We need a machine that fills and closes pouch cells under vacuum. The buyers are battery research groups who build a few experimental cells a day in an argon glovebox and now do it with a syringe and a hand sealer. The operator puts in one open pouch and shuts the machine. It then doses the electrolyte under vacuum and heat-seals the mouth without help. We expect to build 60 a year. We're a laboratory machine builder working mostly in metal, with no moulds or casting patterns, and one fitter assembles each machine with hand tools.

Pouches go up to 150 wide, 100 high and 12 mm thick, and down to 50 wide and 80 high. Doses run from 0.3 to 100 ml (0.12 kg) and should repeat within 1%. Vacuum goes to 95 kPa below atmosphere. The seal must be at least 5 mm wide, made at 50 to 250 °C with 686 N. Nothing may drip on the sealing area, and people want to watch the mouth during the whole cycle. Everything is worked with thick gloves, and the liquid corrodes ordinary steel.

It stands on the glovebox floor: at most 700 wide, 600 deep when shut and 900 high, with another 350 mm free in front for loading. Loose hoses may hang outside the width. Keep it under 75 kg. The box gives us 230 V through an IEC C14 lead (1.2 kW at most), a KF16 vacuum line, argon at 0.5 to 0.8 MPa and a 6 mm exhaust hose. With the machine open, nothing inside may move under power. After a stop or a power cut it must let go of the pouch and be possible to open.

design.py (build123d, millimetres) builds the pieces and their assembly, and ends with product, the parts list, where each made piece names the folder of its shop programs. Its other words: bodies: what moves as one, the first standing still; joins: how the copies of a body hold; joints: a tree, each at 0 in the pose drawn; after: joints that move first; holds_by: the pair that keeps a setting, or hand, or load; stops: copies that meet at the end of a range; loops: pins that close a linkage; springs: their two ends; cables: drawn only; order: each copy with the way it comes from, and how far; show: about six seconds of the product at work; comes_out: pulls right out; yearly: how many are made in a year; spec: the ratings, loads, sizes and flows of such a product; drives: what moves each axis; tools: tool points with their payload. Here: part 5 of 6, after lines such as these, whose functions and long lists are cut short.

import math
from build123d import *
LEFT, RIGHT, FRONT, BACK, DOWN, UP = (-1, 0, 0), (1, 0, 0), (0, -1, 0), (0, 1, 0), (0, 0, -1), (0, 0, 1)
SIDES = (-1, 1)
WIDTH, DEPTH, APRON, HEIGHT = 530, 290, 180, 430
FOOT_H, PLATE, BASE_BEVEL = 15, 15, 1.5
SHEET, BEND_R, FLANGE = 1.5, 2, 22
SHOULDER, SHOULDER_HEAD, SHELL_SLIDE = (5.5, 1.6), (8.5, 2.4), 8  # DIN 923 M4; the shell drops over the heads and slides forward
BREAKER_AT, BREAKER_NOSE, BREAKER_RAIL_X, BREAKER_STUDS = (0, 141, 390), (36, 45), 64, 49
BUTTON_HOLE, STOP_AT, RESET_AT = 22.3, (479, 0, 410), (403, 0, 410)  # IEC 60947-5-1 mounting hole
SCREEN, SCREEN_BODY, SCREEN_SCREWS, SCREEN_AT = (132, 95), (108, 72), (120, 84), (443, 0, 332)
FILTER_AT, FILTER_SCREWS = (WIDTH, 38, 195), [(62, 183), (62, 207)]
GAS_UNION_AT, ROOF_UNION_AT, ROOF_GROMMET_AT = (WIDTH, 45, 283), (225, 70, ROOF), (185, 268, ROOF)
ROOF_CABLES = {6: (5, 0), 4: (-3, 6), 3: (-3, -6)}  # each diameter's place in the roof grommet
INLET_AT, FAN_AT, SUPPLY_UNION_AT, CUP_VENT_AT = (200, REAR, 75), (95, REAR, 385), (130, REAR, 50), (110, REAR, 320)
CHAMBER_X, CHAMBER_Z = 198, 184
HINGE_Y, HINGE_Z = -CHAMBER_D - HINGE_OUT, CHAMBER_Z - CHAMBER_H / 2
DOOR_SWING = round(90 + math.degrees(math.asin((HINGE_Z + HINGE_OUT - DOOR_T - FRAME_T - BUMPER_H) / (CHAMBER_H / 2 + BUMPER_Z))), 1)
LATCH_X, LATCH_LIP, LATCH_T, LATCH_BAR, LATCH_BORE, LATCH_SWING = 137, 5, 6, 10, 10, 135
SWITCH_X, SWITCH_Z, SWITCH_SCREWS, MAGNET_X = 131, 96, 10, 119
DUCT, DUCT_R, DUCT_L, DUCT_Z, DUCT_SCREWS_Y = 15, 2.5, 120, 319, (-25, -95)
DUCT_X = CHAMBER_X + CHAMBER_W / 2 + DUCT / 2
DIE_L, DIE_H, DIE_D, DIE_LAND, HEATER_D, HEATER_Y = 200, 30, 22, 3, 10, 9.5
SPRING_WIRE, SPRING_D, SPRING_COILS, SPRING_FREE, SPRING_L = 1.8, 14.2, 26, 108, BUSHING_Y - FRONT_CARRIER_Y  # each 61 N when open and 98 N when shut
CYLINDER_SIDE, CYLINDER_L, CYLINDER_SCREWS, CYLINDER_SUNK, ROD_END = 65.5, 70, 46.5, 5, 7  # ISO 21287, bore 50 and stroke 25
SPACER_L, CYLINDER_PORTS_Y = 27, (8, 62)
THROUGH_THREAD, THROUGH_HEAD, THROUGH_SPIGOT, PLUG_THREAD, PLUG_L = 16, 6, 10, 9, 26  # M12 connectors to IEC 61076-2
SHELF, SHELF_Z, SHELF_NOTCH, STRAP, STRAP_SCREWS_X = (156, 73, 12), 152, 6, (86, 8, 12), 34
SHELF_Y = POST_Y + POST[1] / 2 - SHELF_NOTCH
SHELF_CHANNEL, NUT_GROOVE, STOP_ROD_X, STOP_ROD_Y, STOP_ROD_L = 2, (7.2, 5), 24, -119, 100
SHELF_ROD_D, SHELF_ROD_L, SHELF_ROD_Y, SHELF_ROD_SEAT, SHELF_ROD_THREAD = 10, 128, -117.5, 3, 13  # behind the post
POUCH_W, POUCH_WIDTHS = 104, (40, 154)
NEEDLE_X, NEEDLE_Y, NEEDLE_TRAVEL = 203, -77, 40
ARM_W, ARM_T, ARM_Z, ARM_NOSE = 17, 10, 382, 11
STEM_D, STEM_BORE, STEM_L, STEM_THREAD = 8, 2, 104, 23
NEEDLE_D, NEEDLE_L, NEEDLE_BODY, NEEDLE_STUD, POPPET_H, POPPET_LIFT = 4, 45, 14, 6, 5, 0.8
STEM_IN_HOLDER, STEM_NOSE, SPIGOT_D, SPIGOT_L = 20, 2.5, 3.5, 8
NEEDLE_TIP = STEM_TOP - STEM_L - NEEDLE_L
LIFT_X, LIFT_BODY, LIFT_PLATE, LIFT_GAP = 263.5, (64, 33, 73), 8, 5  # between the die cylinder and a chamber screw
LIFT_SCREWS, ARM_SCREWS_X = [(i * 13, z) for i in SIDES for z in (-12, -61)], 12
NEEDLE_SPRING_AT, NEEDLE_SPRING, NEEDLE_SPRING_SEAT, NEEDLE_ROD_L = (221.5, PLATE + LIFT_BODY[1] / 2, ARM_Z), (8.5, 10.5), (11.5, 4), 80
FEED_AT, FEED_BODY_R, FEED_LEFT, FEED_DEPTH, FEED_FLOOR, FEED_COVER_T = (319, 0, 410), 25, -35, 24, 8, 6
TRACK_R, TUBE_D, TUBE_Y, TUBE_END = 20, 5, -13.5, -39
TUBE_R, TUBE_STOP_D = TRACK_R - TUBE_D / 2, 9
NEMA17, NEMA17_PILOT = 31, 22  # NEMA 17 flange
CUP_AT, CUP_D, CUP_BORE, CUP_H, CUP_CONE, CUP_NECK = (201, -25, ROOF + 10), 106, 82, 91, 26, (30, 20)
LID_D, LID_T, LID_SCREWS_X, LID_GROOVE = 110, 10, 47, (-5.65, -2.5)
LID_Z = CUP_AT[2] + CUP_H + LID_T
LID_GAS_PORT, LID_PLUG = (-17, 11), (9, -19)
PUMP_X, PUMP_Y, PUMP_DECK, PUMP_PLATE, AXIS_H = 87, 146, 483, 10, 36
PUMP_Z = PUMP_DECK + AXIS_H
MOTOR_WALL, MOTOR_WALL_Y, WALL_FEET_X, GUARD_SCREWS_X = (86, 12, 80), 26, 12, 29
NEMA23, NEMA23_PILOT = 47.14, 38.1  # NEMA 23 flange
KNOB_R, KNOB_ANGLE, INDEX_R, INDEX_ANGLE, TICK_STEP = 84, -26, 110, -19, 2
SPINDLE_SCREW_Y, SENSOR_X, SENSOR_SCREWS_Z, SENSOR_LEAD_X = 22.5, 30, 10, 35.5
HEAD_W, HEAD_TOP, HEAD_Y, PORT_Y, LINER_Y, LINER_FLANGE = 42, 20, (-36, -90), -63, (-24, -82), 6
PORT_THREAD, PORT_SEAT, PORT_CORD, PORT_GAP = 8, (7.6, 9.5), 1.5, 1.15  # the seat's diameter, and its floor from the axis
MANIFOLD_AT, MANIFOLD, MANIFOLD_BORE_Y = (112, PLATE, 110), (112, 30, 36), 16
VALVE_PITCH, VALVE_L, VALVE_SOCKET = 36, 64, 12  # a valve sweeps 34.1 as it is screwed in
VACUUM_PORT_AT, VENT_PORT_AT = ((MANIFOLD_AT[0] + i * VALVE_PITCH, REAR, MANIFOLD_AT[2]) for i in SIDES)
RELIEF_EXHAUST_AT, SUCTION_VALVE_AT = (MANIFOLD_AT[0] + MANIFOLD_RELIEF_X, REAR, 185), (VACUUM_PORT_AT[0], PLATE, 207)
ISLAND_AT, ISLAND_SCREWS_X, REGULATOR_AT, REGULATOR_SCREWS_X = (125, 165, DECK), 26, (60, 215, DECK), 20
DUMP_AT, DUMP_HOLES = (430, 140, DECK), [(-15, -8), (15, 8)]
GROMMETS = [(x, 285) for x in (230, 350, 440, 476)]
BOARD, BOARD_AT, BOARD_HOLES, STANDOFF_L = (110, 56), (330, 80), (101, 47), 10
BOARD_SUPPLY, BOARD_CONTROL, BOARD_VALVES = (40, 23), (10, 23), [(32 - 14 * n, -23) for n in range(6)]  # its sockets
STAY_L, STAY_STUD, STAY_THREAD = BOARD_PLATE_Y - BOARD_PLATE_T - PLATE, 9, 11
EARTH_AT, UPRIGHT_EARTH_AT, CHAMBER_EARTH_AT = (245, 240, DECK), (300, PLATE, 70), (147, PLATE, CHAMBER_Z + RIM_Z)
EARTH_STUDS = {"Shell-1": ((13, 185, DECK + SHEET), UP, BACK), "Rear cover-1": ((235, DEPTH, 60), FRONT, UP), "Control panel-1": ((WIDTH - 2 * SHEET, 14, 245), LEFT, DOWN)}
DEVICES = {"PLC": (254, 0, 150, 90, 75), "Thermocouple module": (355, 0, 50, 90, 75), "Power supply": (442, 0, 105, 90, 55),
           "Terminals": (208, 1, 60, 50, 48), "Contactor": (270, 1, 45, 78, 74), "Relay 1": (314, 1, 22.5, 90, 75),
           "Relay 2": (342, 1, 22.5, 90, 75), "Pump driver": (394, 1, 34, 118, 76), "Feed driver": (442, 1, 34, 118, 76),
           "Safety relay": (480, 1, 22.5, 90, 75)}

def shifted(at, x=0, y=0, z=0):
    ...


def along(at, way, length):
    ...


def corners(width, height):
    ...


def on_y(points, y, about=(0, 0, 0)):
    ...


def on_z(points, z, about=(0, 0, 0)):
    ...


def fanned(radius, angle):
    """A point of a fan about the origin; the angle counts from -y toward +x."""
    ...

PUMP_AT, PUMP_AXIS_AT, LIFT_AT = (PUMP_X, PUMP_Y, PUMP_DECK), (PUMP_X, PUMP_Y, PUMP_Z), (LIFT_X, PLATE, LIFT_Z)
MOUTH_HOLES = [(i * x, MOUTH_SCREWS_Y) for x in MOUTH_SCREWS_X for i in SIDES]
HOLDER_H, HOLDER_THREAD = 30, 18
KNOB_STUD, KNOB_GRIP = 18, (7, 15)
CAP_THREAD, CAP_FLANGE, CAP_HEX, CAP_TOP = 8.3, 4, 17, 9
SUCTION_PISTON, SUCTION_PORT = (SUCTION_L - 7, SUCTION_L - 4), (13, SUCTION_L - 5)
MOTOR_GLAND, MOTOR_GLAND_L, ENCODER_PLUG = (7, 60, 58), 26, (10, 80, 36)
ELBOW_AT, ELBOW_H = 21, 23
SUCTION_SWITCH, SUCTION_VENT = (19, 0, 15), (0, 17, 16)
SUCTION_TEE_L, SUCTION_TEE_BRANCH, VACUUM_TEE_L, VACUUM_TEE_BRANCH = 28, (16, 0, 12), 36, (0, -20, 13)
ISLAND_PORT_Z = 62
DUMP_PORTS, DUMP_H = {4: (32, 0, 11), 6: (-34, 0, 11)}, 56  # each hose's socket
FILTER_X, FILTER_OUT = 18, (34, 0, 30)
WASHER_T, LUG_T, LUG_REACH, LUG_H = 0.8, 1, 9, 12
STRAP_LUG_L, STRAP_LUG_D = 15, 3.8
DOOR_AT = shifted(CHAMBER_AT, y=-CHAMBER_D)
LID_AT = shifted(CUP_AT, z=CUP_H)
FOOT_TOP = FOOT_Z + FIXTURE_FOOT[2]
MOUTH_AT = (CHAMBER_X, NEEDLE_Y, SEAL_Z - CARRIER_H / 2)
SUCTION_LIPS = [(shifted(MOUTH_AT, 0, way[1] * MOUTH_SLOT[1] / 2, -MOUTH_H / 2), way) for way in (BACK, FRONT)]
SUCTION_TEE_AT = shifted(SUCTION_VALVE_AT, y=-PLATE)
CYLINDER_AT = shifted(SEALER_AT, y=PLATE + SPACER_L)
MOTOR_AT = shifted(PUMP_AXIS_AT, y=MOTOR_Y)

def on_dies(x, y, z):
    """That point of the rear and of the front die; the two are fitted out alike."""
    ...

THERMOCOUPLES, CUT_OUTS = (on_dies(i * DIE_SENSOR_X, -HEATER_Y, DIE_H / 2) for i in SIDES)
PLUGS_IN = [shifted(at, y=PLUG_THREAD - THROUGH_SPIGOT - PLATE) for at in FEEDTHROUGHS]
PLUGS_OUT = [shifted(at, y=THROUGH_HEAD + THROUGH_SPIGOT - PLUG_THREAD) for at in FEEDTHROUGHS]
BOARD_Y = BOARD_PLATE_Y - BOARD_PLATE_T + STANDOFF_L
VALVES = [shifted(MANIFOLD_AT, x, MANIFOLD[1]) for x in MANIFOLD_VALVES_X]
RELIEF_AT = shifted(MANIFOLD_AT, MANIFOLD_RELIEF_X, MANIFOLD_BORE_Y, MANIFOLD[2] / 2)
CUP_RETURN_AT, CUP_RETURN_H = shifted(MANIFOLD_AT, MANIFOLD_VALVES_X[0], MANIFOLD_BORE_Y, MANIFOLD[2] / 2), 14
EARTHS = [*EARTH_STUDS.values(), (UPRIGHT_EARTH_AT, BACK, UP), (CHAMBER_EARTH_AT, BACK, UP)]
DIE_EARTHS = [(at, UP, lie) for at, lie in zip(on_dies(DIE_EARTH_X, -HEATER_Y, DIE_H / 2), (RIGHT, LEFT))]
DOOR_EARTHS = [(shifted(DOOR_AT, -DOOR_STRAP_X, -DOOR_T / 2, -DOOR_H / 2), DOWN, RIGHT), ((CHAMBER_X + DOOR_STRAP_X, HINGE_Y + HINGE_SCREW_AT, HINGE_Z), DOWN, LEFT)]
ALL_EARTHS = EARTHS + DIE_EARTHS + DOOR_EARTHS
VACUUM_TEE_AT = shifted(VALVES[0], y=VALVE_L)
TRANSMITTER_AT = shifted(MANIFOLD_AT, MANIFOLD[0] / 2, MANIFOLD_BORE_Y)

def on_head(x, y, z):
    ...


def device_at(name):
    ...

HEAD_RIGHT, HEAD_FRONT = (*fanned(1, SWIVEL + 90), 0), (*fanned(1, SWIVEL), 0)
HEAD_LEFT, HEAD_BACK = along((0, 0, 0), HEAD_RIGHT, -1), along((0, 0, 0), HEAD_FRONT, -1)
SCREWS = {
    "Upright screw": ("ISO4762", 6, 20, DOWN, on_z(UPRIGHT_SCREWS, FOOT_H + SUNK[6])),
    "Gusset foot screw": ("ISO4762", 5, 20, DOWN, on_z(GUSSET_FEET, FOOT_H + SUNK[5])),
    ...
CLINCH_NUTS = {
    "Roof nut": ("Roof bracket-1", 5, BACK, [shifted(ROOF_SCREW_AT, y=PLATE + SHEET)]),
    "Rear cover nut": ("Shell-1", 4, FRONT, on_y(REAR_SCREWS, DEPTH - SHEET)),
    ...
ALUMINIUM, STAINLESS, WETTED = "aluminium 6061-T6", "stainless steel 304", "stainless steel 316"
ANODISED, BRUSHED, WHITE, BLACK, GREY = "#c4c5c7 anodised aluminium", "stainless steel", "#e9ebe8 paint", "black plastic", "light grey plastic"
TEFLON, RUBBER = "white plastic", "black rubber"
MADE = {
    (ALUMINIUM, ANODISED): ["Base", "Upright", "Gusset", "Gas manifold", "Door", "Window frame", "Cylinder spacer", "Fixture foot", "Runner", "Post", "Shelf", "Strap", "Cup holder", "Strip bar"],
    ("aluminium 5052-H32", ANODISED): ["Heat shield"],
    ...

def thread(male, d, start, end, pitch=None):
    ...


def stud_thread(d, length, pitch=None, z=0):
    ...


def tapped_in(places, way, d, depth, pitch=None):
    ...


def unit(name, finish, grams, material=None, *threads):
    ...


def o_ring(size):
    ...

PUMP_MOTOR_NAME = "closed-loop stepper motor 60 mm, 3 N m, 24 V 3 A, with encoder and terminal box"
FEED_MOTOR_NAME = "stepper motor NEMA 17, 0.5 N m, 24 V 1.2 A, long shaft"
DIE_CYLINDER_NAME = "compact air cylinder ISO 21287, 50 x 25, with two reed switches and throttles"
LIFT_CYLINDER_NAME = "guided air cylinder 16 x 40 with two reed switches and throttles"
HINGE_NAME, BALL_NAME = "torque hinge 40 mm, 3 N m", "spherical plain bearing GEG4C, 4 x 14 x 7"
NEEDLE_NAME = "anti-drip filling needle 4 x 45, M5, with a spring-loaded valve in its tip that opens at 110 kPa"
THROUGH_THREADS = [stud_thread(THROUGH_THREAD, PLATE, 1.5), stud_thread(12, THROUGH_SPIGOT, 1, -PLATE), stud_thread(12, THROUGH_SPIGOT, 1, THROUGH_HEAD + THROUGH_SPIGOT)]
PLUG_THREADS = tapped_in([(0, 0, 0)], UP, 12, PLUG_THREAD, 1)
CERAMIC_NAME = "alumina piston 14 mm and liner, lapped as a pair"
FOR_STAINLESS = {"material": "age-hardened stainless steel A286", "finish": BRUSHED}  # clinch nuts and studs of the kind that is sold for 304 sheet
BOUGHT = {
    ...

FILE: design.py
    "Shaft washer": {"bought": "ISO7089 M6"},
    "Mouth sleeve": unit("stainless spacer sleeve 7 x 4.3 x 5", BRUSHED, 1, STAINLESS),
    "Mouth washer": unit("stainless fender washer M4, 4.3 x 16 x 1", BRUSHED, 1.5, STAINLESS),
    "Heater": unit("cartridge heater 10 x 200, 230 V 300 W, with sealed leads", BRUSHED, 78),
    "Thermocouple": unit("screw-in thermocouple type K, M4", BRUSHED, 2.5, None, stud_thread(4, 6)),
    "Thermal cut-out": unit("ceramic thermal cut-out 280 C, 250 V 10 A, M4 stud, with potted leads", "white plastic", 8, None, stud_thread(4, 6)),
    "Feedthrough": unit("hermetic feedthrough M16 x 1.5, M12 K-coded on both sides, 4 poles and earth, 630 V 12 A", BRUSHED, 45, STAINLESS, *THROUGH_THREADS),
    "Sensor feedthrough": unit("hermetic feedthrough M16 x 1.5, M12 A-coded on both sides, for a type K thermocouple", BRUSHED, 45, STAINLESS, *THROUGH_THREADS),
    "Feedthrough ring": o_ring("17 x 1.5"),
    "Die plug": unit("sealed plug M12 K-coded, pins, with coupling ring and removable crimp contacts, 630 V 12 A, for 125 C", BLACK, 14, None, *PLUG_THREADS),
    "Relay plug": unit("sealed plug M12 K-coded, sockets, with coupling ring and removable crimp contacts, 630 V 12 A", BLACK, 14, None, *PLUG_THREADS),
    "Thermocouple plug": unit("plug M12 A-coded, pins, with coupling ring and type K contacts, for 125 C", "#2f8f46 plastic", 12, None, *PLUG_THREADS),
    "Module plug": unit("plug M12 A-coded, sockets, with coupling ring and type K contacts", "#2f8f46 plastic", 12, None, *PLUG_THREADS),
    "Duct bush": {"bought": "rubber end grommet for square tube 15 x 1.5", "finish": RUBBER, "material": "rubber EPDM"},
    "Lead bush": {"bought": "rubber sleeve grommet 8 x 3 x 15", "finish": RUBBER, "material": "rubber EPDM"},
    "Earth washer": {"bought": "DIN6798 toothed lock washer M4", "finish": BRUSHED, "material": STAINLESS},
    "Rod ring": o_ring("15.6 x 2"),
    "Rod gland ring": o_ring("24.4 x 2"),
    "Die cylinder": unit(DIE_CYLINDER_NAME, "aluminium", 420),
    "Die piston": unit(DIE_CYLINDER_NAME, "chrome", 150, None, *tapped_in([(0, 0, -ROD_END)], UP, 10, 13, 1.5)),
    "Lift cylinder": unit(LIFT_CYLINDER_NAME, "aluminium", 330),
    "Lift slide": unit(LIFT_CYLINDER_NAME, "chrome", 190, None, *tapped_in([(i * ARM_SCREWS_X, LIFT_BODY[1] / 2, LIFT_GAP + NEEDLE_TRAVEL) for i in SIDES], UP, 4, LIFT_PLATE)),
    "Shelf rod": unit(f"hardened linear shaft 10 g6 x {SHELF_ROD_L}, one end tapped M5", "chrome", 76, "stainless steel 420", *tapped_in([(0, 0, 0)], UP, 5, SHELF_ROD_THREAD)),
    "Stop rod": {"bought": f"ROD M5x{STOP_ROD_L}", "finish": BRUSHED},
    "Stop nut": {"bought": "ISO4032 M5", "finish": BRUSHED},
    "Needle rod": {"bought": f"ROD M5x{NEEDLE_ROD_L}", "finish": BRUSHED},
    "Guide nut": unit("sliding slot nut M4, 14 x 7 x 4", BRUSHED, 2.7, STAINLESS, *tapped_in([(0, 0, 0)], DOWN, 4, 4)),
    "Needle": unit(NEEDLE_NAME, BRUSHED, 4.5, WETTED, stud_thread(5, NEEDLE_STUD, z=NEEDLE_L + NEEDLE_STUD)),
    "Needle poppet": unit(NEEDLE_NAME, BRUSHED, 0.4, WETTED),
    "Stem ring": o_ring("7.7 x 1.5"),
    "Needle gland ring": o_ring("15.3 x 1.5"),
    "Feed motor": unit(FEED_MOTOR_NAME, "black paint", 300, None, *tapped_in(on_y(corners(NEMA17, NEMA17), 0), BACK, 3, 7.5)),
    "Feed motor shaft": unit(FEED_MOTOR_NAME, "steel", 75),
    # The tube's wall stays round under 2 bar from outside; it is one length with the hoses from cup and to needle
    "Feed tube": {**unit("two-stop pump tube 5 x 3, PTFE-lined, 70 Shore A", "#eeeade rubber", 2, "TPE"), "tube": TUBE_D, "flexible": True},
    "Roller pin": {"bought": "ISO2338 3x14"},
    "Lid ring": o_ring("77.5 x 2.5"),
    "Lid inlet": unit("compression fitting M10 x 1, 5 mm", BRUSHED, 25, WETTED, stud_thread(10, 9, 1)),
    "Lid gas fitting": unit("PTFE tube fitting M6, 4 mm", TEFLON, 4, "PTFE", stud_thread(6, 7)),
    "Lid plug": unit("blanking plug M10 x 1", BRUSHED, 13, WETTED, stud_thread(10, 8, 1)),
    "Cup outlet": unit("PTFE tube fitting M6, 5 mm", TEFLON, 2, "PTFE", stud_thread(6, 7)),
    "Pump motor": unit(PUMP_MOTOR_NAME, "#4a4a4e paint", 1350, None, *tapped_in(on_y(corners(NEMA23, NEMA23), 0), BACK, 4, 10),
                       *tapped_in([MOTOR_GLAND], FRONT, 16, 10, 1.5)),
    "Motor gland": unit("cable gland M16 x 1.5 for 6 mm cable", "nickel", 20, None, stud_thread(16, 8, 1.5)),
    "Pump motor shaft": unit(PUMP_MOTOR_NAME, "steel", 420),
    "Turn sensor": unit("inductive sensor, block type, range 4 mm, 24 V", BLACK, 15),
    "Ball race": unit(BALL_NAME, BRUSHED, 2.5),
    "Ball": unit(BALL_NAME, "chrome", 2.5),
    "Piston": unit(CERAMIC_NAME, "white ceramic", 35, "ceramic"),
    "Liner": unit(CERAMIC_NAME, "white ceramic", 68, "ceramic"),
    "Liner ring": o_ring("18 x 2"),
    "Piston seal": unit("spring-loaded PTFE lip seal 14 x 19 x 3", TEFLON, 0.8, "PTFE"),
    "Port ring": o_ring("4.5 x 1.5"),
    "Pump inlet": unit("compression fitting M10 x 1, 8 mm, with nose for an O-ring", BRUSHED, 26, WETTED, stud_thread(10, PORT_THREAD, 1)),
    "Pump outlet": unit("swivel compression elbow M10 x 1, 5 mm, with nose for an O-ring", BRUSHED, 30, WETTED, thread(True, 10, (0, 0, 0), (-PORT_THREAD, 0, 0), 1)),
    "Swivel screw": unit("low-head shoulder screw 10 x 6, M6", BRUSHED, 10, STAINLESS, stud_thread(6, 9, z=-6)),
}

pieces = {name: {"folder": name.lower().replace(" ", "_"), "material": material, "finish": finish} for (material, finish), names in MADE.items() for name in names}
pieces |= BOUGHT
for name, (sheet, d, _, _) in CLINCH_NUTS.items():
    pieces[name] = {"bought": f"CLINCH M{d}", **(FOR_STAINLESS if pieces[sheet.removesuffix("-1")]["material"] == STAINLESS else {})}
for name, (standard, d, length, _, _) in SCREWS.items():
    pieces[name] = {"bought": f"{standard} M{d}x{length}", "finish": BRUSHED}
    if standard.startswith("DIN"):
        pieces[name] |= {"material": STAINLESS, "threads": [stud_thread(d, length)]}
for name, planned in {
    "Stay": [stud_thread(6, STAY_STUD - 2, z=-2)],
    "Push rod": [stud_thread(10, 9, 1.5, -3)],
    "Needle arm": tapped_in([(NEEDLE_SPRING_AT[0] - NEEDLE_X, NEEDLE_SPRING_AT[1] - NEEDLE_Y, 0)], UP, 5, ARM_T),
    "Clamp knob": [stud_thread(6, KNOB_STUD - 2, z=-2)],
    "Pump base": tapped_in(on_z([(0, 0), fanned(KNOB_R, KNOB_ANGLE)], 0), DOWN, 6, PUMP_PLATE),
    "Head cap": [stud_thread(30, CAP_THREAD - 3, 1.5, -3)],
    "Pump head": tapped_in([(0, HEAD_Y[1], 0)], BACK, 30, 10, 1.5),
    "Needle stem": [stud_thread(STEM_D, STEM_THREAD - STEM_NOSE, 1, -STEM_NOSE)],
    "Shelf": tapped_in([(STOP_ROD_X, STOP_ROD_Y - SHELF_Y, 0)], UP, 5, SHELF[2]),
    "Needle holder": tapped_in([(0, 0, 0)], UP, STEM_D, HOLDER_THREAD, 1),
}.items():
    pieces[name]["threads"] = planned


def copies(name, count=None):
    count = count or len((SCREWS.get(name) or CLINCH_NUTS[name])[-1])
    return [f"{name}-{n + 1}" for n in range(count)]


def put(names, way=None, travel=0):
    step = {"put": [names] if isinstance(names, str) else names}
    return step | {"from": way, "travel": travel} if way else step


def drive(name, *only):
    """The step that drives the screws of that name."""
    _, _, length, way, _ = SCREWS[name]
    return put([f"{name}-{n}" for n in only] or copies(name), way, length + 2)


def clinch(name):
    return put(copies(name), CLINCH_NUTS[name][2], 4)


def group(name, way, travel, *steps):
    """Built aside, then put in as one."""
    return [{"group": name, "steps": list(steps)}, put("@" + name, way, travel)]


LUG_COPIES = copies("Ring lug", len(EARTHS)) + copies("Die lug", 2) + copies("Strap lug", 2)


def earth(n, *onward):
    """The steps of earth point n; the first ones have a stud and a nut."""
    way, stud_and_nut = ALL_EARTHS[n - 1][1], n <= len(EARTH_STUDS)
    path = [along((0, 0, 0), way, 12), *onward]
    steps = [{"put": [name], "path": path} for name in [f"Earth washer-{n}", LUG_COPIES[n - 1]] + [f"Earth nut-{n}"] * stud_and_nut]
    return [put(f"Earth stud-{n}", along((0, 0, 0), way, -1), 12)] * stud_and_nut + steps


def die_steps(n):
    """A die is fitted out and wired to its two plugs on the bench."""
    end, land, screw = ((RIGHT, FRONT, "Rear shim screw"), (LEFT, BACK, "Front shim screw"))[n - 1]
    return [put(f"Die-{n}"), put(f"Heater-{n}", end, DIE_L + 5), drive("Heater screw", n), put([f"Thermocouple-{n}", f"Thermal cut-out-{n}"], UP, 10),
            *earth(len(EARTHS) + n), drive("Die earth screw", n), put(f"Die shim-{n}", land, 5), drive(screw)]


def suction_steps(n, outside, inside):
    return group(f"suction {n}", outside, 30, put([f"Suction cylinder-{n}", f"Suction rod-{n}"]), put(f"Suction cup-{n}", inside, 8))


CIRCLIP_COPIES, BREAK_COPIES = copies("Circlip", 4), copies("Heat break", 8)
RAIL_COPIES = [["PLC-1", "Thermocouple module-1", "Power supply-1"], ["Terminals-1", "Contactor-1", "Heater relay-1", "Heater relay-2", "Pump driver-1", "Feed driver-1", "Safety relay-1"]]

order = [
    put("Base-1"), put(copies("Foot", 4), DOWN, 12),
    put("Upright-1", UP, 20), drive("Upright screw"), put("Lead bush-1", BACK, 20), put(copies("Gusset", 2), BACK, 20), drive("Gusset screw"), drive("Gusset foot screw"),
    *group("rod gland", BACK, 20, put("Rod gland-1"), put("Rod ring-1", FRONT, 8), put("Rod ring-2", BACK, 8), put("Rod gland ring-1", FRONT, 12)),
    put(copies("Feedthrough ring", 4), BACK, 5), put(copies("Feedthrough", 2) + copies("Sensor feedthrough", 2), BACK, 30), put("Suction tee-1", FRONT, 10),
    put(copies("Guide shaft", 2), FRONT, 12), put(copies("Shaft seal", 2), BACK, 5), drive("Shaft root screw"), put("Cylinder spacer-1", BACK, 10),
    *group("die cylinder", BACK, 70, put(["Die cylinder-1", "Die piston-1"]), put("Push rod-1", FRONT, 15)), drive("Cylinder screw"),
    *group("rear carrier", FRONT, 125, put("Rear carrier-1"), put(copies("Ball bushing", 2), FRONT, 32), {"put": CIRCLIP_COPIES, "in_place": "opened"}),
    drive("Push rod screw"),
    put(BREAK_COPIES[:4], FRONT, 10), *group("rear die", FRONT, 10, *die_steps(1)), drive("Rear die screw"),
    put("Drip catcher-1", UP, 10), drive("Catcher screw"), put(["Die plug-1", "Thermocouple plug-1"], FRONT, 12), put(copies("Return spring", 2), FRONT, SPRING_FREE),
    *group("front jaw", FRONT, 15, *die_steps(2), put(BREAK_COPIES[4:], FRONT, 10), put("Front carrier-1", FRONT, 10), drive("Front die screw"),
           *group("mouth guide", DOWN, 10, put("Mouth guide-1"), *suction_steps(1, BACK, FRONT), *suction_steps(2, FRONT, BACK)),
           put(copies("Mouth sleeve", len(MOUTH_HOLES)), DOWN, 8), put(copies("Mouth washer", len(MOUTH_HOLES)), DOWN, 5), drive("Mouth screw")),
    put(copies("Shaft washer", 2), FRONT, 5), drive("Shaft screw"), put(["Die plug-2", "Thermocouple plug-2"], FRONT, 12),
    put(copies("Shield spacer", 2), FRONT, 10), put("Heat shield-1", FRONT, 20), drive("Shield screw"),
    put("Chamber seal-1", FRONT, 140),
    *group("chamber", FRONT, 180,
           put("Chamber floor-1"), put(copies("Chamber side", 2), UP, 20), put("Chamber roof-1", UP, 20), put("Chamber front-1", FRONT, 20),
           put(copies("Chamber dowel", 2), BACK, 15),
           *group("needle gland", UP, 20, put("Needle gland-1"), put("Stem ring-1", DOWN, 8), put("Stem ring-2", UP, 10), put("Needle gland ring-1", DOWN, 12)), drive("Gland screw"),
           put(copies("Runner", 2), BACK, 165), {"put": copies("Runner screw"), "path": [(0, 0, 45), (0, 150, 0)]}, put("Drip tray-1", BACK, 145),
           *group("fixture", FRONT, 185, put("Fixture foot-1"), put("Shelf rod-1", UP, 10), drive("Shelf rod screw"), put("Post-1", UP, 10), drive("Post screw"), drive("Drawer screw"),
                  *group("shelf", UP, 95, put("Shelf-1"), put("Shelf bush-1", UP, 15), put("Stop rod-1", UP, 55), put("Stop nut-1", UP, 60), put(["Left pouch guide-1", "Pouch guide-1"], UP, 10),
                         put(copies("Guide nut", 2), DOWN, 10), drive("Guide screw")), put("Strap-1", FRONT, 15), drive("Strap screw")),
           put("Door seal-1", FRONT, 10),
           *group("door", FRONT, 30, put("Door-1"), put(["Hinge frame-1", "Hinge leaf-1"], BACK, 20), put(["Hinge frame-2", "Hinge leaf-2"], BACK, 20), drive("Door hinge screw"),
                  put("Door magnet-1", FRONT, 6), put("Pane seal-1", FRONT, 15), put("Pane-1", FRONT, 15),
                  *group("window frame", FRONT, 15, put("Window frame-1"), put("Pane seal-2", BACK, 10), put(copies("Door bumper", 2), FRONT, 5)), drive("Window screw")), drive("Chamber hinge screw"),
           *earth(8), *earth(9), drive("Door earth screw"),
           *group("latch", RIGHT, 35, put("Latch sleeve-1"), put("Latch spring-1", FRONT, 10), put("Latch-1", FRONT, 10)), put(copies("Latch pin", 2), FRONT, 25),
           put("Latch washer-1", FRONT, 5), drive("Latch screw"),
           put("Door switch-1", FRONT, 30), drive("Switch screw"),
           *group("duct", RIGHT, 10, put("Lead duct-1"), put("Duct bush-1", BACK, 8), put("Duct bush-2", FRONT, 8)), drive("Duct screw")), drive("Chamber screw"),
    *earth(5), drive("Chamber earth screw"),
    put(["Lift cylinder-1", "Lift slide-1"], BACK, 20), drive("Lift screw"), put("Needle spring-1", UP, 10), put("Needle arm-1", BACK, 140), drive("Arm screw"),
    put("Needle rod-1", UP, NEEDLE_ROD_L + 2),
    *group("needle", UP, 145, put("Needle stem-1"), put(["Needle-1", "Needle poppet-1"], DOWN, 12), put("Needle holder-1", UP, 30)), drive("Stem screw"),
    put(["Feed motor-1", "Feed motor shaft-1"], BACK, 50), drive("Feed motor screw"), put("Feed housing-1", FRONT, 40), put("Feed tube-1", FRONT, 25),
    *group("feed rotor", FRONT, 30, put("Feed rotor-1"), put(copies("Roller pin", 3), BACK, 10), put(copies("Roller", 3), BACK, 12)), drive("Rotor screw"),
    put("Tube clip-1", FRONT, 20), put("Feed cover-1", FRONT, 15), drive("Feed cover screw"),
    *group("manifold", BACK, 10, put("Gas manifold-1"), put("Manifold ring-1", FRONT, 5), put("Transmitter-1", RIGHT, 14), put("Relief valve-1", UP, 10), put("Manifold fitting-1", UP, 10)),
    drive("Manifold screw"), put(["Vacuum valve-1", "Gas valve-1", "Vent valve-1", "Suction valve-1"], BACK, 10), put("Vacuum tee-1", BACK, 15),
    put(copies("Relay plug", 2) + copies("Module plug", 2), BACK, 12),
    put(["Valve island-1", "Backfill regulator-1", "Dump valve-1", "Earth washer-10"], UP, 10), drive("Island screw"), drive("Regulator screw"), drive("Dump valve screw"),
    put("Earth lug-1", UP, 5), drive("Earth screw"),
    *earth(4), drive("Upright earth screw"), put(copies("Stay", 2), BACK, 12),
    *group("control panel", FRONT, 55, put("Control panel-1"), clinch("Panel nut"), *earth(3), put(["Touch screen-1", "Screen glass-1"], FRONT, 36), drive("Screen screw"),
           put("Stop disc-1", FRONT, 5), put(["Stop button-1", "Reset button-1"], FRONT, 22), put(copies("Contact block", 2), BACK, 20)), drive("Panel screw"),
    *group("electrics", UP, 20, put("Electrical plate-1"), clinch("Rail nut"), put(copies("Standoff", 4), FRONT, 14), put(copies("Grommet", len(GROMMETS)), BACK, 8),
           put(copies("Rail", 2), BACK, 10), drive("Rail screw"), put(RAIL_COPIES[0] + RAIL_COPIES[1], BACK, 10), put("Valve board-1", BACK, 10), drive("Board screw")),
    drive("Plate screw"), drive("Stay screw"), drive("Shell screw"),
    {"group": "shell", "steps": [
           put("Shell-1"), put("Strip bar-1", DOWN, HEIGHT), drive("Strip screw"), *group("roof bracket", DOWN, 10, put("Roof bracket-1"), clinch("Roof nut")),
           *[clinch(name) for name, nut in CLINCH_NUTS.items() if nut[0] == "Shell-1"], put(copies("Breaker stud", 2), LEFT, 14), *earth(1, (30, 0, 0), (0, 130, 0)),
           {"group": "breaker", "steps": [put("Breaker bracket-1"), clinch("Breaker rail nut"), put("Breaker rail-1", LEFT, 10), drive("Breaker rail screw"),
                                          put(["Breaker-1", "Breaker toggle-1"], LEFT, 70)]}, {"put": ["@breaker"], "path": [(50, 0, 0), (0, 220, 0)]},
           put(copies("Breaker nut", 2), RIGHT, 10),
           put("Bulkhead union-1", RIGHT, 22), put("Bulkhead nut-1", LEFT, 20), put("Bulkhead union-2", UP, 22), put("Bulkhead nut-2", DOWN, 20), put("Roof grommet-1", UP, 8)]},
    {"put": ["@shell"], "path": [(0, SHELL_SLIDE, 0), (0, 0, HEIGHT + 10)]}, drive("Roof screw"), drive("Panel side screw"), put("Filter regulator-1", RIGHT, 10), drive("Filter screw"),
    put("Cup holder-1", UP, 25), drive("Holder screw"),
    *group("cup", UP, 35, put("Cup-1"), put("Cup outlet-1", DOWN, 10),
           *group("lid", UP, 12, put("Cup lid-1"), put("Lid ring-1", DOWN, 8), put(["Lid inlet-1", "Lid gas fitting-1", "Lid plug-1"], UP, 12)), drive("Lid screw")), drive("Cup screw"),
    *group("pump tray", UP, 10, put("Pump tray-1"), put(copies("Pump spacer", 4), UP, 20)),
    *group("metering pump", UP, 20, put("Pump base-1"), put("Index pin-1", UP, 20),
           *group("pump head", UP, 15, put("Swivel plate-1"), put("Pump head-1", UP, 10), drive("Head screw")), put("Swivel screw-1", UP, 20), put("Clamp knob-1", UP, 22),
           *group("ceramic pair", HEAD_FRONT, 105, put(["Liner-1", "Piston-1"]), put("Piston seal-1", HEAD_BACK, 25), put("Piston cap-1", HEAD_BACK, 12)),
           put("Liner ring-1", HEAD_FRONT, 12), put("Head cap-1", HEAD_FRONT, 12),
           put("Port ring-1", HEAD_LEFT, 14), put("Pump inlet-1", HEAD_LEFT, 14), put("Port ring-2", HEAD_RIGHT, 14), put("Pump outlet-1", HEAD_RIGHT, 14),
           *group("pump drive", BACK, 30, put("Motor wall-1"), put(["Pump motor-1", "Pump motor shaft-1"], BACK, 25), drive("Pump motor screw"), put("Motor gland-1", BACK, 10),
                  put("Turn sensor-1", FRONT, 10), drive("Sensor screw"),
                  *group("spindle", FRONT, 25, put("Spindle-1"), put(["Ball race-1", "Ball-1"], UP, 12)), drive("Spindle screw"),
                  put("Pump cheek-1", LEFT, 10), drive("Left cheek screw"), put("Pump cheek-2", RIGHT, 10), drive("Right cheek screw")),
           drive("Wall screw"), drive("Cheek foot screw"), put("Drive pin-1", UP, 32), put("Pin screw-1", HEAD_LEFT, 25), put("Pump guard-1", UP, 75), drive("Guard screw")), drive("Pump screw"),
    *group("rear cover", BACK, 35, put("Rear cover-1"), clinch("Inlet nut"), clinch("Union nut"), *earth(2), put("Mains inlet-1", BACK, 32), drive("Inlet screw"), put("Fan-1", FRONT, 10), drive("Fan screw"),
           put("Vacuum port-1", BACK, 30), put("Vacuum port nut-1", FRONT, 28), put("Supply union-1", BACK, 10), drive("Union screw"),
           put(["Bulkhead union-3", *copies("Exhaust union", 2)], BACK, 22), put(["Bulkhead nut-3", *copies("Exhaust nut", 2)], FRONT, 20)), drive("Rear cover screw"), drive("Rear foot screw"),
    put("Side cover-1", LEFT, 10), drive("Side cover screw"), put("Roof cover-1", UP, 10), drive("Roof cover screw"),
]

# The chamber's plates are TIG-welded, vacuum-tight, and dressed flush; bevels and beads aren't drawn
joins = [[f"Chamber {a}", f"Chamber {b}", "weld"] for a in ("side-1", "side-2") for b in ("floor-1", "roof-1", "front-1")]
joins += [["Chamber front-1", f"Chamber {b}", "weld"] for b in ("floor-1", "roof-1")]
joins += [[nut, sheet, "press"] for name, (sheet, *_) in CLINCH_NUTS.items() for nut in copies(name)]
joins += [[copy, other, "press"] for name, count, other in (("Breaker stud", 2, "Shell-1"), ("Standoff", 4, "Electrical plate-1"), ("Roller pin", 3, "Feed rotor-1"),
                                                            ("Latch pin", 2, "Chamber front-1"), ("Index pin", 1, "Pump base-1"), ("Ball race", 1, "Spindle-1"),
                                                            ("Piston seal", 1, "Liner-1"), ("Duct bush", 2, "Lead duct-1"), ("Lead bush", 1, "Upright-1"),
                                                            ("Shelf bush", 1, "Shelf-1"), ("Vacuum tee", 1, "Vacuum valve-1")) for copy in copies(name, count)]
joins += [[f"Earth stud-{n + 1}", sheet, "press"] for n, sheet in enumerate(EARTH_STUDS)]
joins += [[f"Suction cup-{n}", f"Suction rod-{n}", "press"] for n in (1, 2)] + [[copy, "Window frame-1", "glue"] for copy in copies("Door bumper", 2)]
joins += [["Roof bracket-1", "Shell-1", "weld"]] + [[copy, "Pump tray-1", "weld"] for copy in copies("Pump spacer", 4)]
joins += [[f"Chamber dowel-{n}", f"Chamber side-{n}", "press"] for n in (1, 2)]
joins += [[copy, f"Rail-{n + 1}", "snap"] for n, row in enumerate(RAIL_COPIES) for copy in row]
joins += [["Breaker-1", "Breaker rail-1", "snap"], ["Piston-1", "Piston cap-1", "glue"], ["Door magnet-1", "Door-1", "glue"], ["Door seal-1", "Chamber front-1", "glue"],
          ["Drip tray-1", "Chamber floor-1", "rests"]]


def on_body(point):
    return point if isinstance(point[0], str) else ("frame", point)


def run(d, finish, *points):
    """A cable from corner to corner, with bends of three and a half diameters."""
    bodies, spots = zip(*[(body, Vector(at)) for body, at in map(on_body, points)])
    ways = [(b - a).normalized() for a, b in zip(spots, spots[1:])]
    through = [(bodies[0], spots[0], ways[0])]
    for body, spot, before, after in zip(bodies[1:], spots[1:], ways, ways[1:]):
        reach = 3.5 * d * math.tan(math.radians(before.get_angle(after)) / 2)
        through += [(body, spot - before * reach, before), (body, spot + after * reach, after)]
    through.append((bodies[-1], spots[-1], ways[-1]))
    through = [p for p, q in zip(through, through[1:]) if (p[1] - q[1]).length > 1] + through[-1:]
    return {"d": d, "finish": finish, "through": [[body, [round(v, 2) for v in at], [round(v, 3) for v in way]] for body, at, way in through]}


def hang(d, finish, first, last, *points):
    """A hose that flows freely through its points; it leaves along first and arrives along last."""
    bodies, spots = zip(*[(body, Vector(at)) for body, at in map(on_body, points)])
    ways = [Vector(first), *[((b - a).normalized() + (c - b).normalized()).normalized() for a, b, c in zip(spots, spots[1:], spots[2:])], Vector(last)]
    return {"d": d, "finish": finish, "through": [[body, [round(v, 2) for v in at], [round(v, 3) for v in way]] for body, at, way in zip(bodies, spots, ways)]}


def terminal(name, side, x, y):
    """A terminal in the top (1) or bottom (-1) of a rail device, x from its middle and y from the rail."""
    return shifted(device_at(name), x, y, side * DEVICES[name][3] / 2)


def moves(start, *legs):
    """Corners from a start; each leg is an axis and the coordinate that it runs to."""
    points = [start]
    for axis, to in zip(legs[::2], legs[1::2]):
        points.append(tuple(to if axis == name else v for name, v in zip("xyz", points[-1])))
    return points


def wire(d, finish, start, end, *legs):
    """From start along the legs, then straight to end; a leg without a coordinate runs to the end's."""
    legs = [v for leg in legs for v in ((leg, end["xyz".index(leg)]) if isinstance(leg, str) else leg)]
    return run(d, finish, *moves(start, *legs), end)


CLEAR_HOSE, GAS_HOSE, MAINS, POWER, SIGNAL, EARTH, HOT = "#e4e4e4 plastic", "#2a6fc4 plastic", "black rubber", "#b03028 plastic", "grey plastic", "#9ab820 plastic", "#d8d0b8 glass fibre fabric"
FEED_IN, FEED_OUT = shifted(FEED_AT, TUBE_END, TUBE_Y, TUBE_R), shifted(FEED_AT, TUBE_END, TUBE_Y, -TUBE_R)
CHAMBER_ENDS, CABINET_ENDS = [shifted(at, y=-PLUG_L) for at in PLUGS_IN], [shifted(at, y=PLUG_L) for at in PLUGS_OUT]  # mains rear and front, thermocouple rear and front
SUCTION_ENDS = [shifted(along(at, way, SUCTION_PORT[1]), -SUCTION_PORT[0]) for at, way in SUCTION_LIPS]
LUG_ENDS = [along(along(at, lie, LUG_REACH), way, WASHER_T + LUG_H) for at, way, lie in EARTHS + DIE_EARTHS]
STRAP_ENDS = [along(along(at, lie, STRAP_LUG_L), way, WASHER_T + STRAP_LUG_D / 2) for at, way, lie in DOOR_EARTHS]
HEATER_LEADS = on_dies(DIE_L / 2 + 2.5, -HEATER_Y, 14)


def board_pad(socket):
    return (BOARD_AT[0] - socket[0], BOARD_Y + 6, BOARD_AT[1] + socket[1])


def in_grommet(d, z):
    return (ROOF_GROMMET_AT[0] + ROOF_CABLES[d][0], ROOF_GROMMET_AT[1] + ROOF_CABLES[d][1], z)

# Gas. The supply passes the filter and the dump valve to the island, and from there to both cylinders and the backfill regulator.
#   The relief valve blows off through the rear cover, into the laboratory's exhaust line. The vent valve is open without current,
#   and lets the chamber breathe the glove box's argon through the port beside it. The suction valve joins the suction cups, through PTFE hoses, to the vacuum line, and without current to the chamber, through the manifold.
#   The cup breathes through its own port there, so it and the metering pump never see the vacuum; the rollers shut it off.
hoses = [
    hang(8, CLEAR_HOSE, HEAD_LEFT, RIGHT, ("head", on_head(-HEAD_W / 2 - 34, PORT_Y, 0)), (-58, 68, 463), (-107, 90, 387), (-151, 130, 286), (-165, 190, 171), (-117, 250, 71), (6, 303, 40), shifted(SUPPLY_UNION_AT, -22, 11)),
    hang(5, CLEAR_HOSE, (-0.2, 0, 0.98), DOWN, ("head", on_head(HEAD_W / 2 + ELBOW_AT, PORT_Y, ELBOW_H)), (113, 86, 581), (82, 75, 641), (53, 62, 714),
         (106, 25, 765), (191, -15, 701), (*CUP_AT[:2], LID_Z + 30)),
    hang(4, "#9c9c9c plastic", UP, DOWN, shifted(LID_AT, *LID_GAS_PORT, LID_T + 18), (146, 0, 639), (111, 25, 600), (145, 45, 546), (198, 62, 497), shifted(ROOF_UNION_AT, z=10)),
    hang(TUBE_D, CLEAR_HOSE, DOWN, RIGHT, shifted(CUP_AT, z=-CUP_NECK[1] - 10), (221, -20, 406), (252, -16, 417), FEED_IN),
    hang(TUBE_D, CLEAR_HOSE, LEFT, DOWN, FEED_OUT, (252, -30, 410), (226, -56, 438), ("needle", (NEEDLE_X, NEEDLE_Y, ARM_Z + ARM_T + HOLDER_H))),
    hang(4, "#9c9c9c plastic", RIGHT, LEFT, shifted(FILTER_AT, *FILTER_OUT), (592, 41, 252), shifted(GAS_UNION_AT, 10)),
    wire(4, CLEAR_HOSE, shifted(ROOF_UNION_AT, z=-18), shifted(CUP_VENT_AT, y=-18), ("z", 410), "x", "z"),
    wire(4, GAS_HOSE, shifted(GAS_UNION_AT, -18), shifted(DUMP_AT, *DUMP_PORTS[4]), ("x", 485), "z", "y"),
    wire(6, GAS_HOSE, shifted(DUMP_AT, *DUMP_PORTS[6]), shifted(ISLAND_AT, 0, -38, 11), ("x", 200), ("y", 98), "x"),
    wire(6, GAS_HOSE, shifted(ISLAND_AT, -48, 12, 11), shifted(REGULATOR_AT, 0, -30, 18), ("x", 18), ("y", 135), "x"),
    run(6, GAS_HOSE, *moves(shifted(REGULATOR_AT, 0, 30, 18), "y", 270, "x", 104, "z", MANIFOLD_AT[2], "y", 148), shifted(VALVES[1], y=VALVE_L + 13), shifted(VALVES[1], y=VALVE_L)),
    wire(10, CLEAR_HOSE, shifted(VACUUM_TEE_AT, y=VACUUM_TEE_L), shifted(VACUUM_PORT_AT, y=-26)),
    wire(6, CLEAR_HOSE, shifted(SUCTION_VALVE_AT, y=VALVE_L), shifted(VACUUM_TEE_AT, 0, VACUUM_TEE_BRANCH[2], -VACUUM_TEE_BRANCH[1]), "y"),
    wire(4, CLEAR_HOSE, shifted(SUCTION_VALVE_AT, 0, SUCTION_VENT[2], -SUCTION_VENT[1]), shifted(CUP_RETURN_AT, z=CUP_RETURN_H)),
    run(4, CLEAR_HOSE, *moves(shifted(SUCTION_TEE_AT, SUCTION_TEE_BRANCH[0], -SUCTION_TEE_BRANCH[2]), "x", 125), shifted(SUCTION_ENDS[0], -25), SUCTION_ENDS[0]),
    run(4, CLEAR_HOSE, *moves(shifted(SUCTION_TEE_AT, y=-SUCTION_TEE_L), "y", SUCTION_ENDS[1][1], "x", 160), shifted(SUCTION_ENDS[1], -8), SUCTION_ENDS[1]),
    wire(6, CLEAR_HOSE, shifted(VALVES[2], y=VALVE_L), shifted(VENT_PORT_AT, y=-18)),
    wire(6, CLEAR_HOSE, shifted(RELIEF_AT, z=32), shifted(RELIEF_EXHAUST_AT, y=-18), "z"),
    wire(6, GAS_HOSE, shifted(ISLAND_AT, 10, -12, ISLAND_PORT_Z), shifted(CYLINDER_AT, 0, CYLINDER_PORTS_Y[0], -CYLINDER_SIDE / 2 - 16), ("z", 140), "y", "x"),
    wire(6, GAS_HOSE, shifted(ISLAND_AT, 10, 12, ISLAND_PORT_Z), shifted(CYLINDER_AT, 0, CYLINDER_PORTS_Y[1], -CYLINDER_SIDE / 2 - 16), ("z", 160), "y", "x"),
    wire(4, GAS_HOSE, shifted(ISLAND_AT, -10, -12, ISLAND_PORT_Z), shifted(LIFT_AT, 0, LIFT_BODY[1] + 14, -54), "z", ("y", 110), "x"),
    wire(4, GAS_HOSE, shifted(ISLAND_AT, -10, 12, ISLAND_PORT_Z), shifted(LIFT_AT, 0, LIFT_BODY[1] + 14, -16), "z", ("y", 110), "x"),
]

# Rails. 230 V, 4 A: inlet fuse, breaker, terminals; from there the power supply, and through the contactor and one
#   solid-state relay each the two 300 W heaters, with a thermal cut-out in series.
#   Earth: inlet, lug on the base, terminals; from there one wire each to shell, rear cover, control panel, upright, chamber and dies,
#   and a strap from the chamber to the door. In the chamber no live metal is bare. Each die unplugs: heater (poles 1, 2), cut-out (3, 4) and earth
#   end on crimp contacts of one plug, and the thermocouple on another; the plug in the cabinet links poles 2 and 3.
# 24 V, 6.25 A from the power supply: PLC, thermocouple module, screen, fan and sensors (0.7 A), always on;
#   through the contactor the pump driver (3 A) and the safety relay (0.1 A);
#   through that relay's two contacts in series the feed driver (1.2 A), the valve board (6 valves, 1 A) and the dump valve (0.13 A).
# The stop button lies in the contactor's coil, so it cuts heaters, motors and valves; the reset button pulls it in again.
#   After a stop or a power cut the dump valve vents the die cylinder, the springs part the dies, and the vent valve frees the door.
# The safety relay watches both channels of the door switch: with the door open the valves and the feed driver are dead and the cylinders vented, whatever the PLC does.
# Pump motor and its encoder: pump driver. Feed motor: feed driver. Both take step and direction from the PLC.
# PLC inputs: turn sensor, four reed switches, the suction cups' vacuum switch, the safety relay's state. Module: two thermocouples, transmitter.
leads = [
    run(6, MAINS, *moves(shifted(INLET_AT, -6, -28), "y", 235), *moves((165, 235, 95), "z", 300, "x", 40, "y", BREAKER_AT[1]), shifted(BREAKER_AT, 40, 0, -40)),
    wire(6, MAINS, shifted(BREAKER_AT, 40, 0, 40), terminal("Terminals", 1, -20, 20), ("z", 452), ("x", 138), "y", ("z", 262), "x"),
    wire(3, EARTH, shifted(INLET_AT, 6, -28, -8), shifted(EARTH_AT, -18, 0, 3 + WASHER_T), "y", "z"),
    wire(3, EARTH, shifted(EARTH_AT, 18, 0, 3 + WASHER_T), terminal("Terminals", -1, -10, 20), ("x", 275), ("z", 110), "y", "x"),
    wire(3, EARTH, LUG_ENDS[0], terminal("Terminals", -1, -22, 20), ("z", 150), "y", "x"),
    wire(3, EARTH, LUG_ENDS[1], terminal("Terminals", -1, 0, 30), "y", ("z", 100), "x"),
    wire(3, EARTH, LUG_ENDS[2], terminal("Terminals", -1, 10, 28), ("x", 495), ("z", 116), ("y", 150), ("x", 517), "y", "x"),
    wire(3, EARTH, LUG_ENDS[3], terminal("Terminals", 1, 22, 30), ("y", 120), "x", ("z", 278), "y"),
    wire(3, EARTH, LUG_ENDS[4], terminal("Terminals", 1, -24, 6), "y", ("z", 245), "x"),
    hang(2.5, EARTH, RIGHT, RIGHT, ("door", STRAP_ENDS[0]), (CHAMBER_X, HINGE_Y + 4, HINGE_Z - 4), STRAP_ENDS[1]),
    wire(5, MAINS, terminal("Terminals", 1, 0, 12), terminal("Power supply", -1, -40, 12), ("z", 268), "x"),
    wire(5, MAINS, terminal("Terminals", -1, 20, 20), terminal("Contactor", -1, -7, 20), ("z", 142), "x"),
    wire(4, MAINS, terminal("Contactor", 1, -15, 48), terminal("Relay 1", 1, -5, 48), ("z", 261), "x"),
    wire(3, MAINS, terminal("Relay 1", 1, 5, 38), terminal("Relay 2", 1, 5, 38), ("z", 258), "x"),
    *[wire(4, MAINS, terminal(f"Relay {n + 1}", -1, 0, 45), shifted(CABINET_ENDS[n], z=-2), ("z", 134 - 6 * n), "x", "z") for n in (0, 1)],
    *[wire(3, EARTH, terminal("Terminals", 1, -12 + 5 * n, 25 + 5 * n), shifted(CABINET_ENDS[n], z=2.5), "z", "x") for n in (0, 1)],
    run(3, SIGNAL, *moves(terminal("Thermocouple module", -1, -10, 25), "z", 285, "y", 140, "x", 190), *moves((170, 140, 281), "x", CABINET_ENDS[2][0], "y", 110), shifted(CABINET_ENDS[2], y=25), CABINET_ENDS[2]),
    run(3, SIGNAL, *moves(terminal("Thermocouple module", -1, -5, 25), "z", 285, "y", 135, "x", CABINET_ENDS[3][0], "y", 110), shifted(CABINET_ENDS[3], y=25), CABINET_ENDS[3]),
    wire(4, POWER, terminal("Power supply", 1, -30, 25), terminal("PLC", 1, 60, 25), ("z", 416), "x"),
    wire(3, SIGNAL, terminal("PLC", 1, 60, 45), terminal("Thermocouple module", 1, -10, 45), ("z", 412), "x"),
    wire(4, POWER, terminal("Power supply", -1, 30, 30), terminal("Contactor", 1, 15, 30), ("z", 276), "x"),
    wire(4, POWER, terminal("Contactor", -1, 15, 50), terminal("Pump driver", -1, -10, 50), ("z", 120), "x"),
    wire(4, POWER, terminal("Safety relay", -1, 0, 35), terminal("Feed driver", -1, 0, 35), ("z", 124), "x"),
    wire(4, POWER, terminal("Contactor", -1, 5, 14), terminal("Safety relay", -1, -5, 14), ("z", 134), "x"),
    wire(4, POWER, terminal("Safety relay", -1, 5, 22), board_pad(BOARD_SUPPLY), "z", "x"),
    wire(3, POWER, terminal("Safety relay", 1, -7, 14), shifted(DUMP_AT, z=DUMP_H), ("z", 281), "y", "x"),
    wire(2.5, SIGNAL, terminal("Safety relay", 1, 6, 40), terminal("PLC", -1, 25, 40), ("z", 301), "x"),
    *[wire(1.6, core, terminal("PLC", 1, -60 - 10 * n, 45), shifted(FAN_AT, 30, -12, 2 * n), ("z", 414 - 2 * n), ("x", 160 - 2 * n), "y", "z") for n, core in enumerate((POWER, BLACK))],
    wire(3, SIGNAL, terminal("PLC", -1, 60, 45), terminal("Pump driver", 1, -10, 45), ("z", 296), "x"),
    wire(3, SIGNAL, terminal("PLC", -1, 50, 6), terminal("Feed driver", 1, -14, 6), ("z", 292), "x"),
    wire(2.5, SIGNAL, terminal("PLC", -1, 55, 20), terminal("Relay 1", 1, -5, 20)),
    wire(2.5, SIGNAL, terminal("PLC", -1, 65, 20), terminal("Relay 2", 1, -5, 20), ("z", 284), "x"),
    wire(2.5, SIGNAL, terminal("PLC", -1, 16, 38), terminal("Contactor", 1, 0, 38)),
    run(4, SIGNAL, *moves(terminal("PLC", -1, 45, 6), "z", 142), shifted(board_pad(BOARD_CONTROL), z=16), board_pad(BOARD_CONTROL)),
    run(6, MAINS, *moves(terminal("Pump driver", 1, 5, 50), "z", 285), shifted(device_at("Pump driver"), 5, 68.5, 125), (399, 268, 432), in_grommet(6, 432),
        in_grommet(6, 490), (135, 290, 515), (94, 292, 535), (94, 292, 577), along(shifted(MOTOR_AT, *MOTOR_GLAND), BACK, MOTOR_GLAND_L)),
    run(4, MAINS, *moves(terminal("Pump driver", 1, 12, 50), "z", 280), (406, 274, 320), (406, 274, 440), in_grommet(4, 440),
        in_grommet(4, 485), (135, 264, 510), (130, 264, PUMP_Z + ENCODER_PLUG[2]), shifted(MOTOR_AT, *ENCODER_PLUG)),
    run(3, MAINS, shifted(PUMP_AXIS_AT, SENSOR_LEAD_X, MOTOR_WALL_Y), (PUMP_X + SENSOR_LEAD_X, 235, PUMP_Z), in_grommet(3, 485), in_grommet(3, 446),
        (204, 244.5, 425), terminal("PLC", 1, -50, 45)),
    wire(4, MAINS, terminal("Feed driver", 1, 0, 20), shifted(FEED_AT, 0, PLATE + 41, -27), ("z", 285), ("y", 120), "x", "y"),
    wire(3, SIGNAL, terminal("Contactor", 1, -8, 25), shifted(STOP_AT, y=SHEET + 44), ("z", 285.5), ("x", 435), ("y", 160), "z", "x"),
    wire(3, SIGNAL, terminal("Contactor", 1, 8, 25), shifted(RESET_AT, y=SHEET + 44), ("z", 277), ("x", 437), ("y", 100), "x", "z"),
    wire(5, SIGNAL, terminal("PLC", 1, 40, 20), shifted(SCREEN_AT, y=32), ("z", 432), ("y", 130), "x", "z"),
    wire(3, SIGNAL, terminal("PLC", -1, -20, 20), shifted(LIFT_AT, LIFT_BODY[0] / 2 + 4, 16.5, -18), ("z", 289), ("y", 125), ("x", 325), "z", "y"),
    wire(3, SIGNAL, terminal("PLC", -1, -30, 20), shifted(CYLINDER_AT, -CYLINDER_SIDE / 2 - 2, 59), ("z", 283), ("y", 160), "x", "z"),
    run(3, MAINS, *moves(terminal("Safety relay", 1, 0, 20), "z", 287, "y", 80, "x", 385, "z", DUCT_Z, "y", 26, "x", DUCT_X, "y", -172, "z", CHAMBER_Z + SWITCH_Z + 18),
        (DUCT_X, -181.5, CHAMBER_Z + SWITCH_Z), shifted(DOOR_AT, SWITCH_X + 5, -3.5, SWITCH_Z)),
    wire(2.5, SIGNAL, terminal("PLC", -1, -17, 30), shifted(SUCTION_VALVE_AT, SUCTION_SWITCH[0], SUCTION_SWITCH[2]), ("z", 282), ("y", 150), "z", ("x", 150), "y"),
    wire(3, SIGNAL, terminal("Thermocouple module", -1, 0, 35), shifted(TRANSMITTER_AT, 62), ("z", 281), ("y", 150), ("x", 300), "z", "y"),
    *[run(4, SIGNAL, *moves(board_pad(socket), "z", z, "x", 164, "y", 130 - 5 * n), shifted(at, 0, 40, -40), shifted(at, 0, 40, -13))
      for n, (socket, z, at) in enumerate(zip(BOARD_VALVES, (42.5, 38, 33.5), VALVES))],
    *[wire(4, SIGNAL, board_pad(socket), shifted(ISLAND_AT, i * 10, 56, 38), ("z", z), ("y", 252), "x", "z") for socket, z, i in zip(BOARD_VALVES[3:], (40, 36), (1, -1))],
    run(4, SIGNAL, *moves(board_pad(BOARD_VALVES[5]), "z", 32, "y", 252, "x", 90, "z", 165, "y", 110), shifted(SUCTION_VALVE_AT, 0, 40, -42), shifted(SUCTION_VALVE_AT, 0, 40, -13)),
]
# The dies' leads are glass-braided. The rear die's run low and sideways, so that they swing with it; the front die's arch over them, and keep off the needle.
for n, body in enumerate(("die", "frame")):
    ends = [(HOT, shifted(CUT_OUTS[n], z=11)), (EARTH, LUG_ENDS[len(EARTHS) + n]), (HOT, HEATER_LEADS[n]), (HOT, shifted(THERMOCOUPLES[n], z=12))]
    for k, (finish, end) in enumerate(ends):
        start = CHAMBER_ENDS[2 + n] if k == 3 else shifted(CHAMBER_ENDS[n], 3.5 * (1 - k if n else k - 1))
        if n:
            bights = [((start[0] + end[0]) / 2, -60, 298), (end[0] + (start[0] - end[0]) / 12, -89, 289)]
        else:
            lane = -52 + 5 * (k % 3)
            bights = [(start[0] + 28, lane, 281), (body, (end[0] - 18, lane, 281))]
        leads.append(hang(3, finish, FRONT, DOWN, start, *bights, (body, end)))

# At full swivel the piston strokes 2 x CRANK_R x sin(SWIVEL_RANGE) = 12.3 mm, so 1.9 ml a turn.
# The stop rod is set once for a pouch 72 to 104 high; the shelf then drops until the mouth clears the mouth guide, and comes back to the same height.
# With the door shut, and before the chamber is pumped down, the suction cups take a foil each and draw the mouth open; the needle comes down only once
#   the vacuum switch says that both hold. They let go as the chamber reaches their own pressure, and the needle then keeps the mouth open.
SHELF_DROP = MOUTH_AT[2] - STOP_ROD_L - FOOT_TOP
GUIDE_RANGE = [(width - POUCH_W) / 2 for width in POUCH_WIDTHS]
GUIDE_COPIES = {"left guide": "Left pouch guide-1", "right guide": "Pouch guide-1"}
SUCTION_BODIES = ("rear suction", "front suction")
LOADING = {"latch": LATCH_SWING, "door": DOOR_SWING, "shelf": -SHELF_DROP}
NEEDLE_AT = (NEEDLE_X, NEEDLE_Y, NEEDLE_TIP)
SEAL_FORCE, VACUUM = 686, 0.95  # N, bar
LATCH_LOAD = 870  # N, from the door seal and the relief valve's 12 kPa; it closes inside the chamber's walls

product = {
    "name": "Vacuum electrolyte filler and sealer for pouch cells",
    "yearly": 60,  # a laboratory machine, built to order
    "pieces": pieces,
    "bodies": {
        "frame": ["Base-1"],
        "spindle": ["Pump motor shaft-1", "Spindle-1", "Spindle screw-1", "Ball race-1"],
        "head": ["Swivel plate-1", "Pump head-1", *copies("Head screw"), "Liner-1", "Liner ring-1", "Piston seal-1", *copies("Port ring", 2), "Head cap-1", "Pump inlet-1", "Pump outlet-1"],
        "piston": ["Piston-1", "Piston cap-1", "Drive pin-1", "Pin screw-1"],
        "ball": ["Ball-1"],
        "feed rotor": ["Feed motor shaft-1", "Feed rotor-1", "Rotor screw-1", *copies("Roller pin", 3)],
        **{f"roller {n}": [f"Roller-{n}"] for n in (1, 2, 3)},
        "needle": ["Lift slide-1", "Needle arm-1", "Needle rod-1", *copies("Arm screw"), "Stem screw-1", "Needle stem-1", "Needle holder-1", "Needle-1"],
        "poppet": ["Needle poppet-1"],
        **{body: [f"Suction rod-{n}", f"Suction cup-{n}"] for n, body in enumerate(SUCTION_BODIES, 1)},
        "die": ["Die piston-1", "Push rod-1", "Push rod screw-1", "Rear carrier-1", *copies("Ball bushing", 2), *CIRCLIP_COPIES, *BREAK_COPIES[:4], "Die-1", *copies("Rear die screw"),
                "Earth washer-6", "Die lug-1", "Die earth screw-1", "Heater-1", "Heater screw-1", "Thermocouple-1", "Thermal cut-out-1",
                "Die shim-1", "Rear shim screw-1", "Drip catcher-1", *copies("Catcher screw")],
        "door": ["Door-1", "Window frame-1", "Pane-1", *copies("Pane seal", 2), *copies("Window screw"), *copies("Hinge leaf", 2), *copies("Door hinge screw"), "Door magnet-1",
                 "Earth washer-8", "Strap lug-1", "Door earth screw-1", *copies("Door bumper", 2)],
        "latch": ["Latch-1"],
        "drawer": ["Fixture foot-1", "Post-1", *copies("Post screw"), "Drawer screw-1", "Shelf rod-1", "Shelf rod screw-1"],
        "shelf": ["Shelf-1", "Shelf bush-1", "Strap-1", *copies("Strap screw"), "Stop rod-1", "Stop nut-1"],
        **{body: [guide, f"Guide screw-{n + 1}", f"Guide nut-{n + 1}"] for n, (body, guide) in enumerate(GUIDE_COPIES.items())},
    },
    "joins": joins,
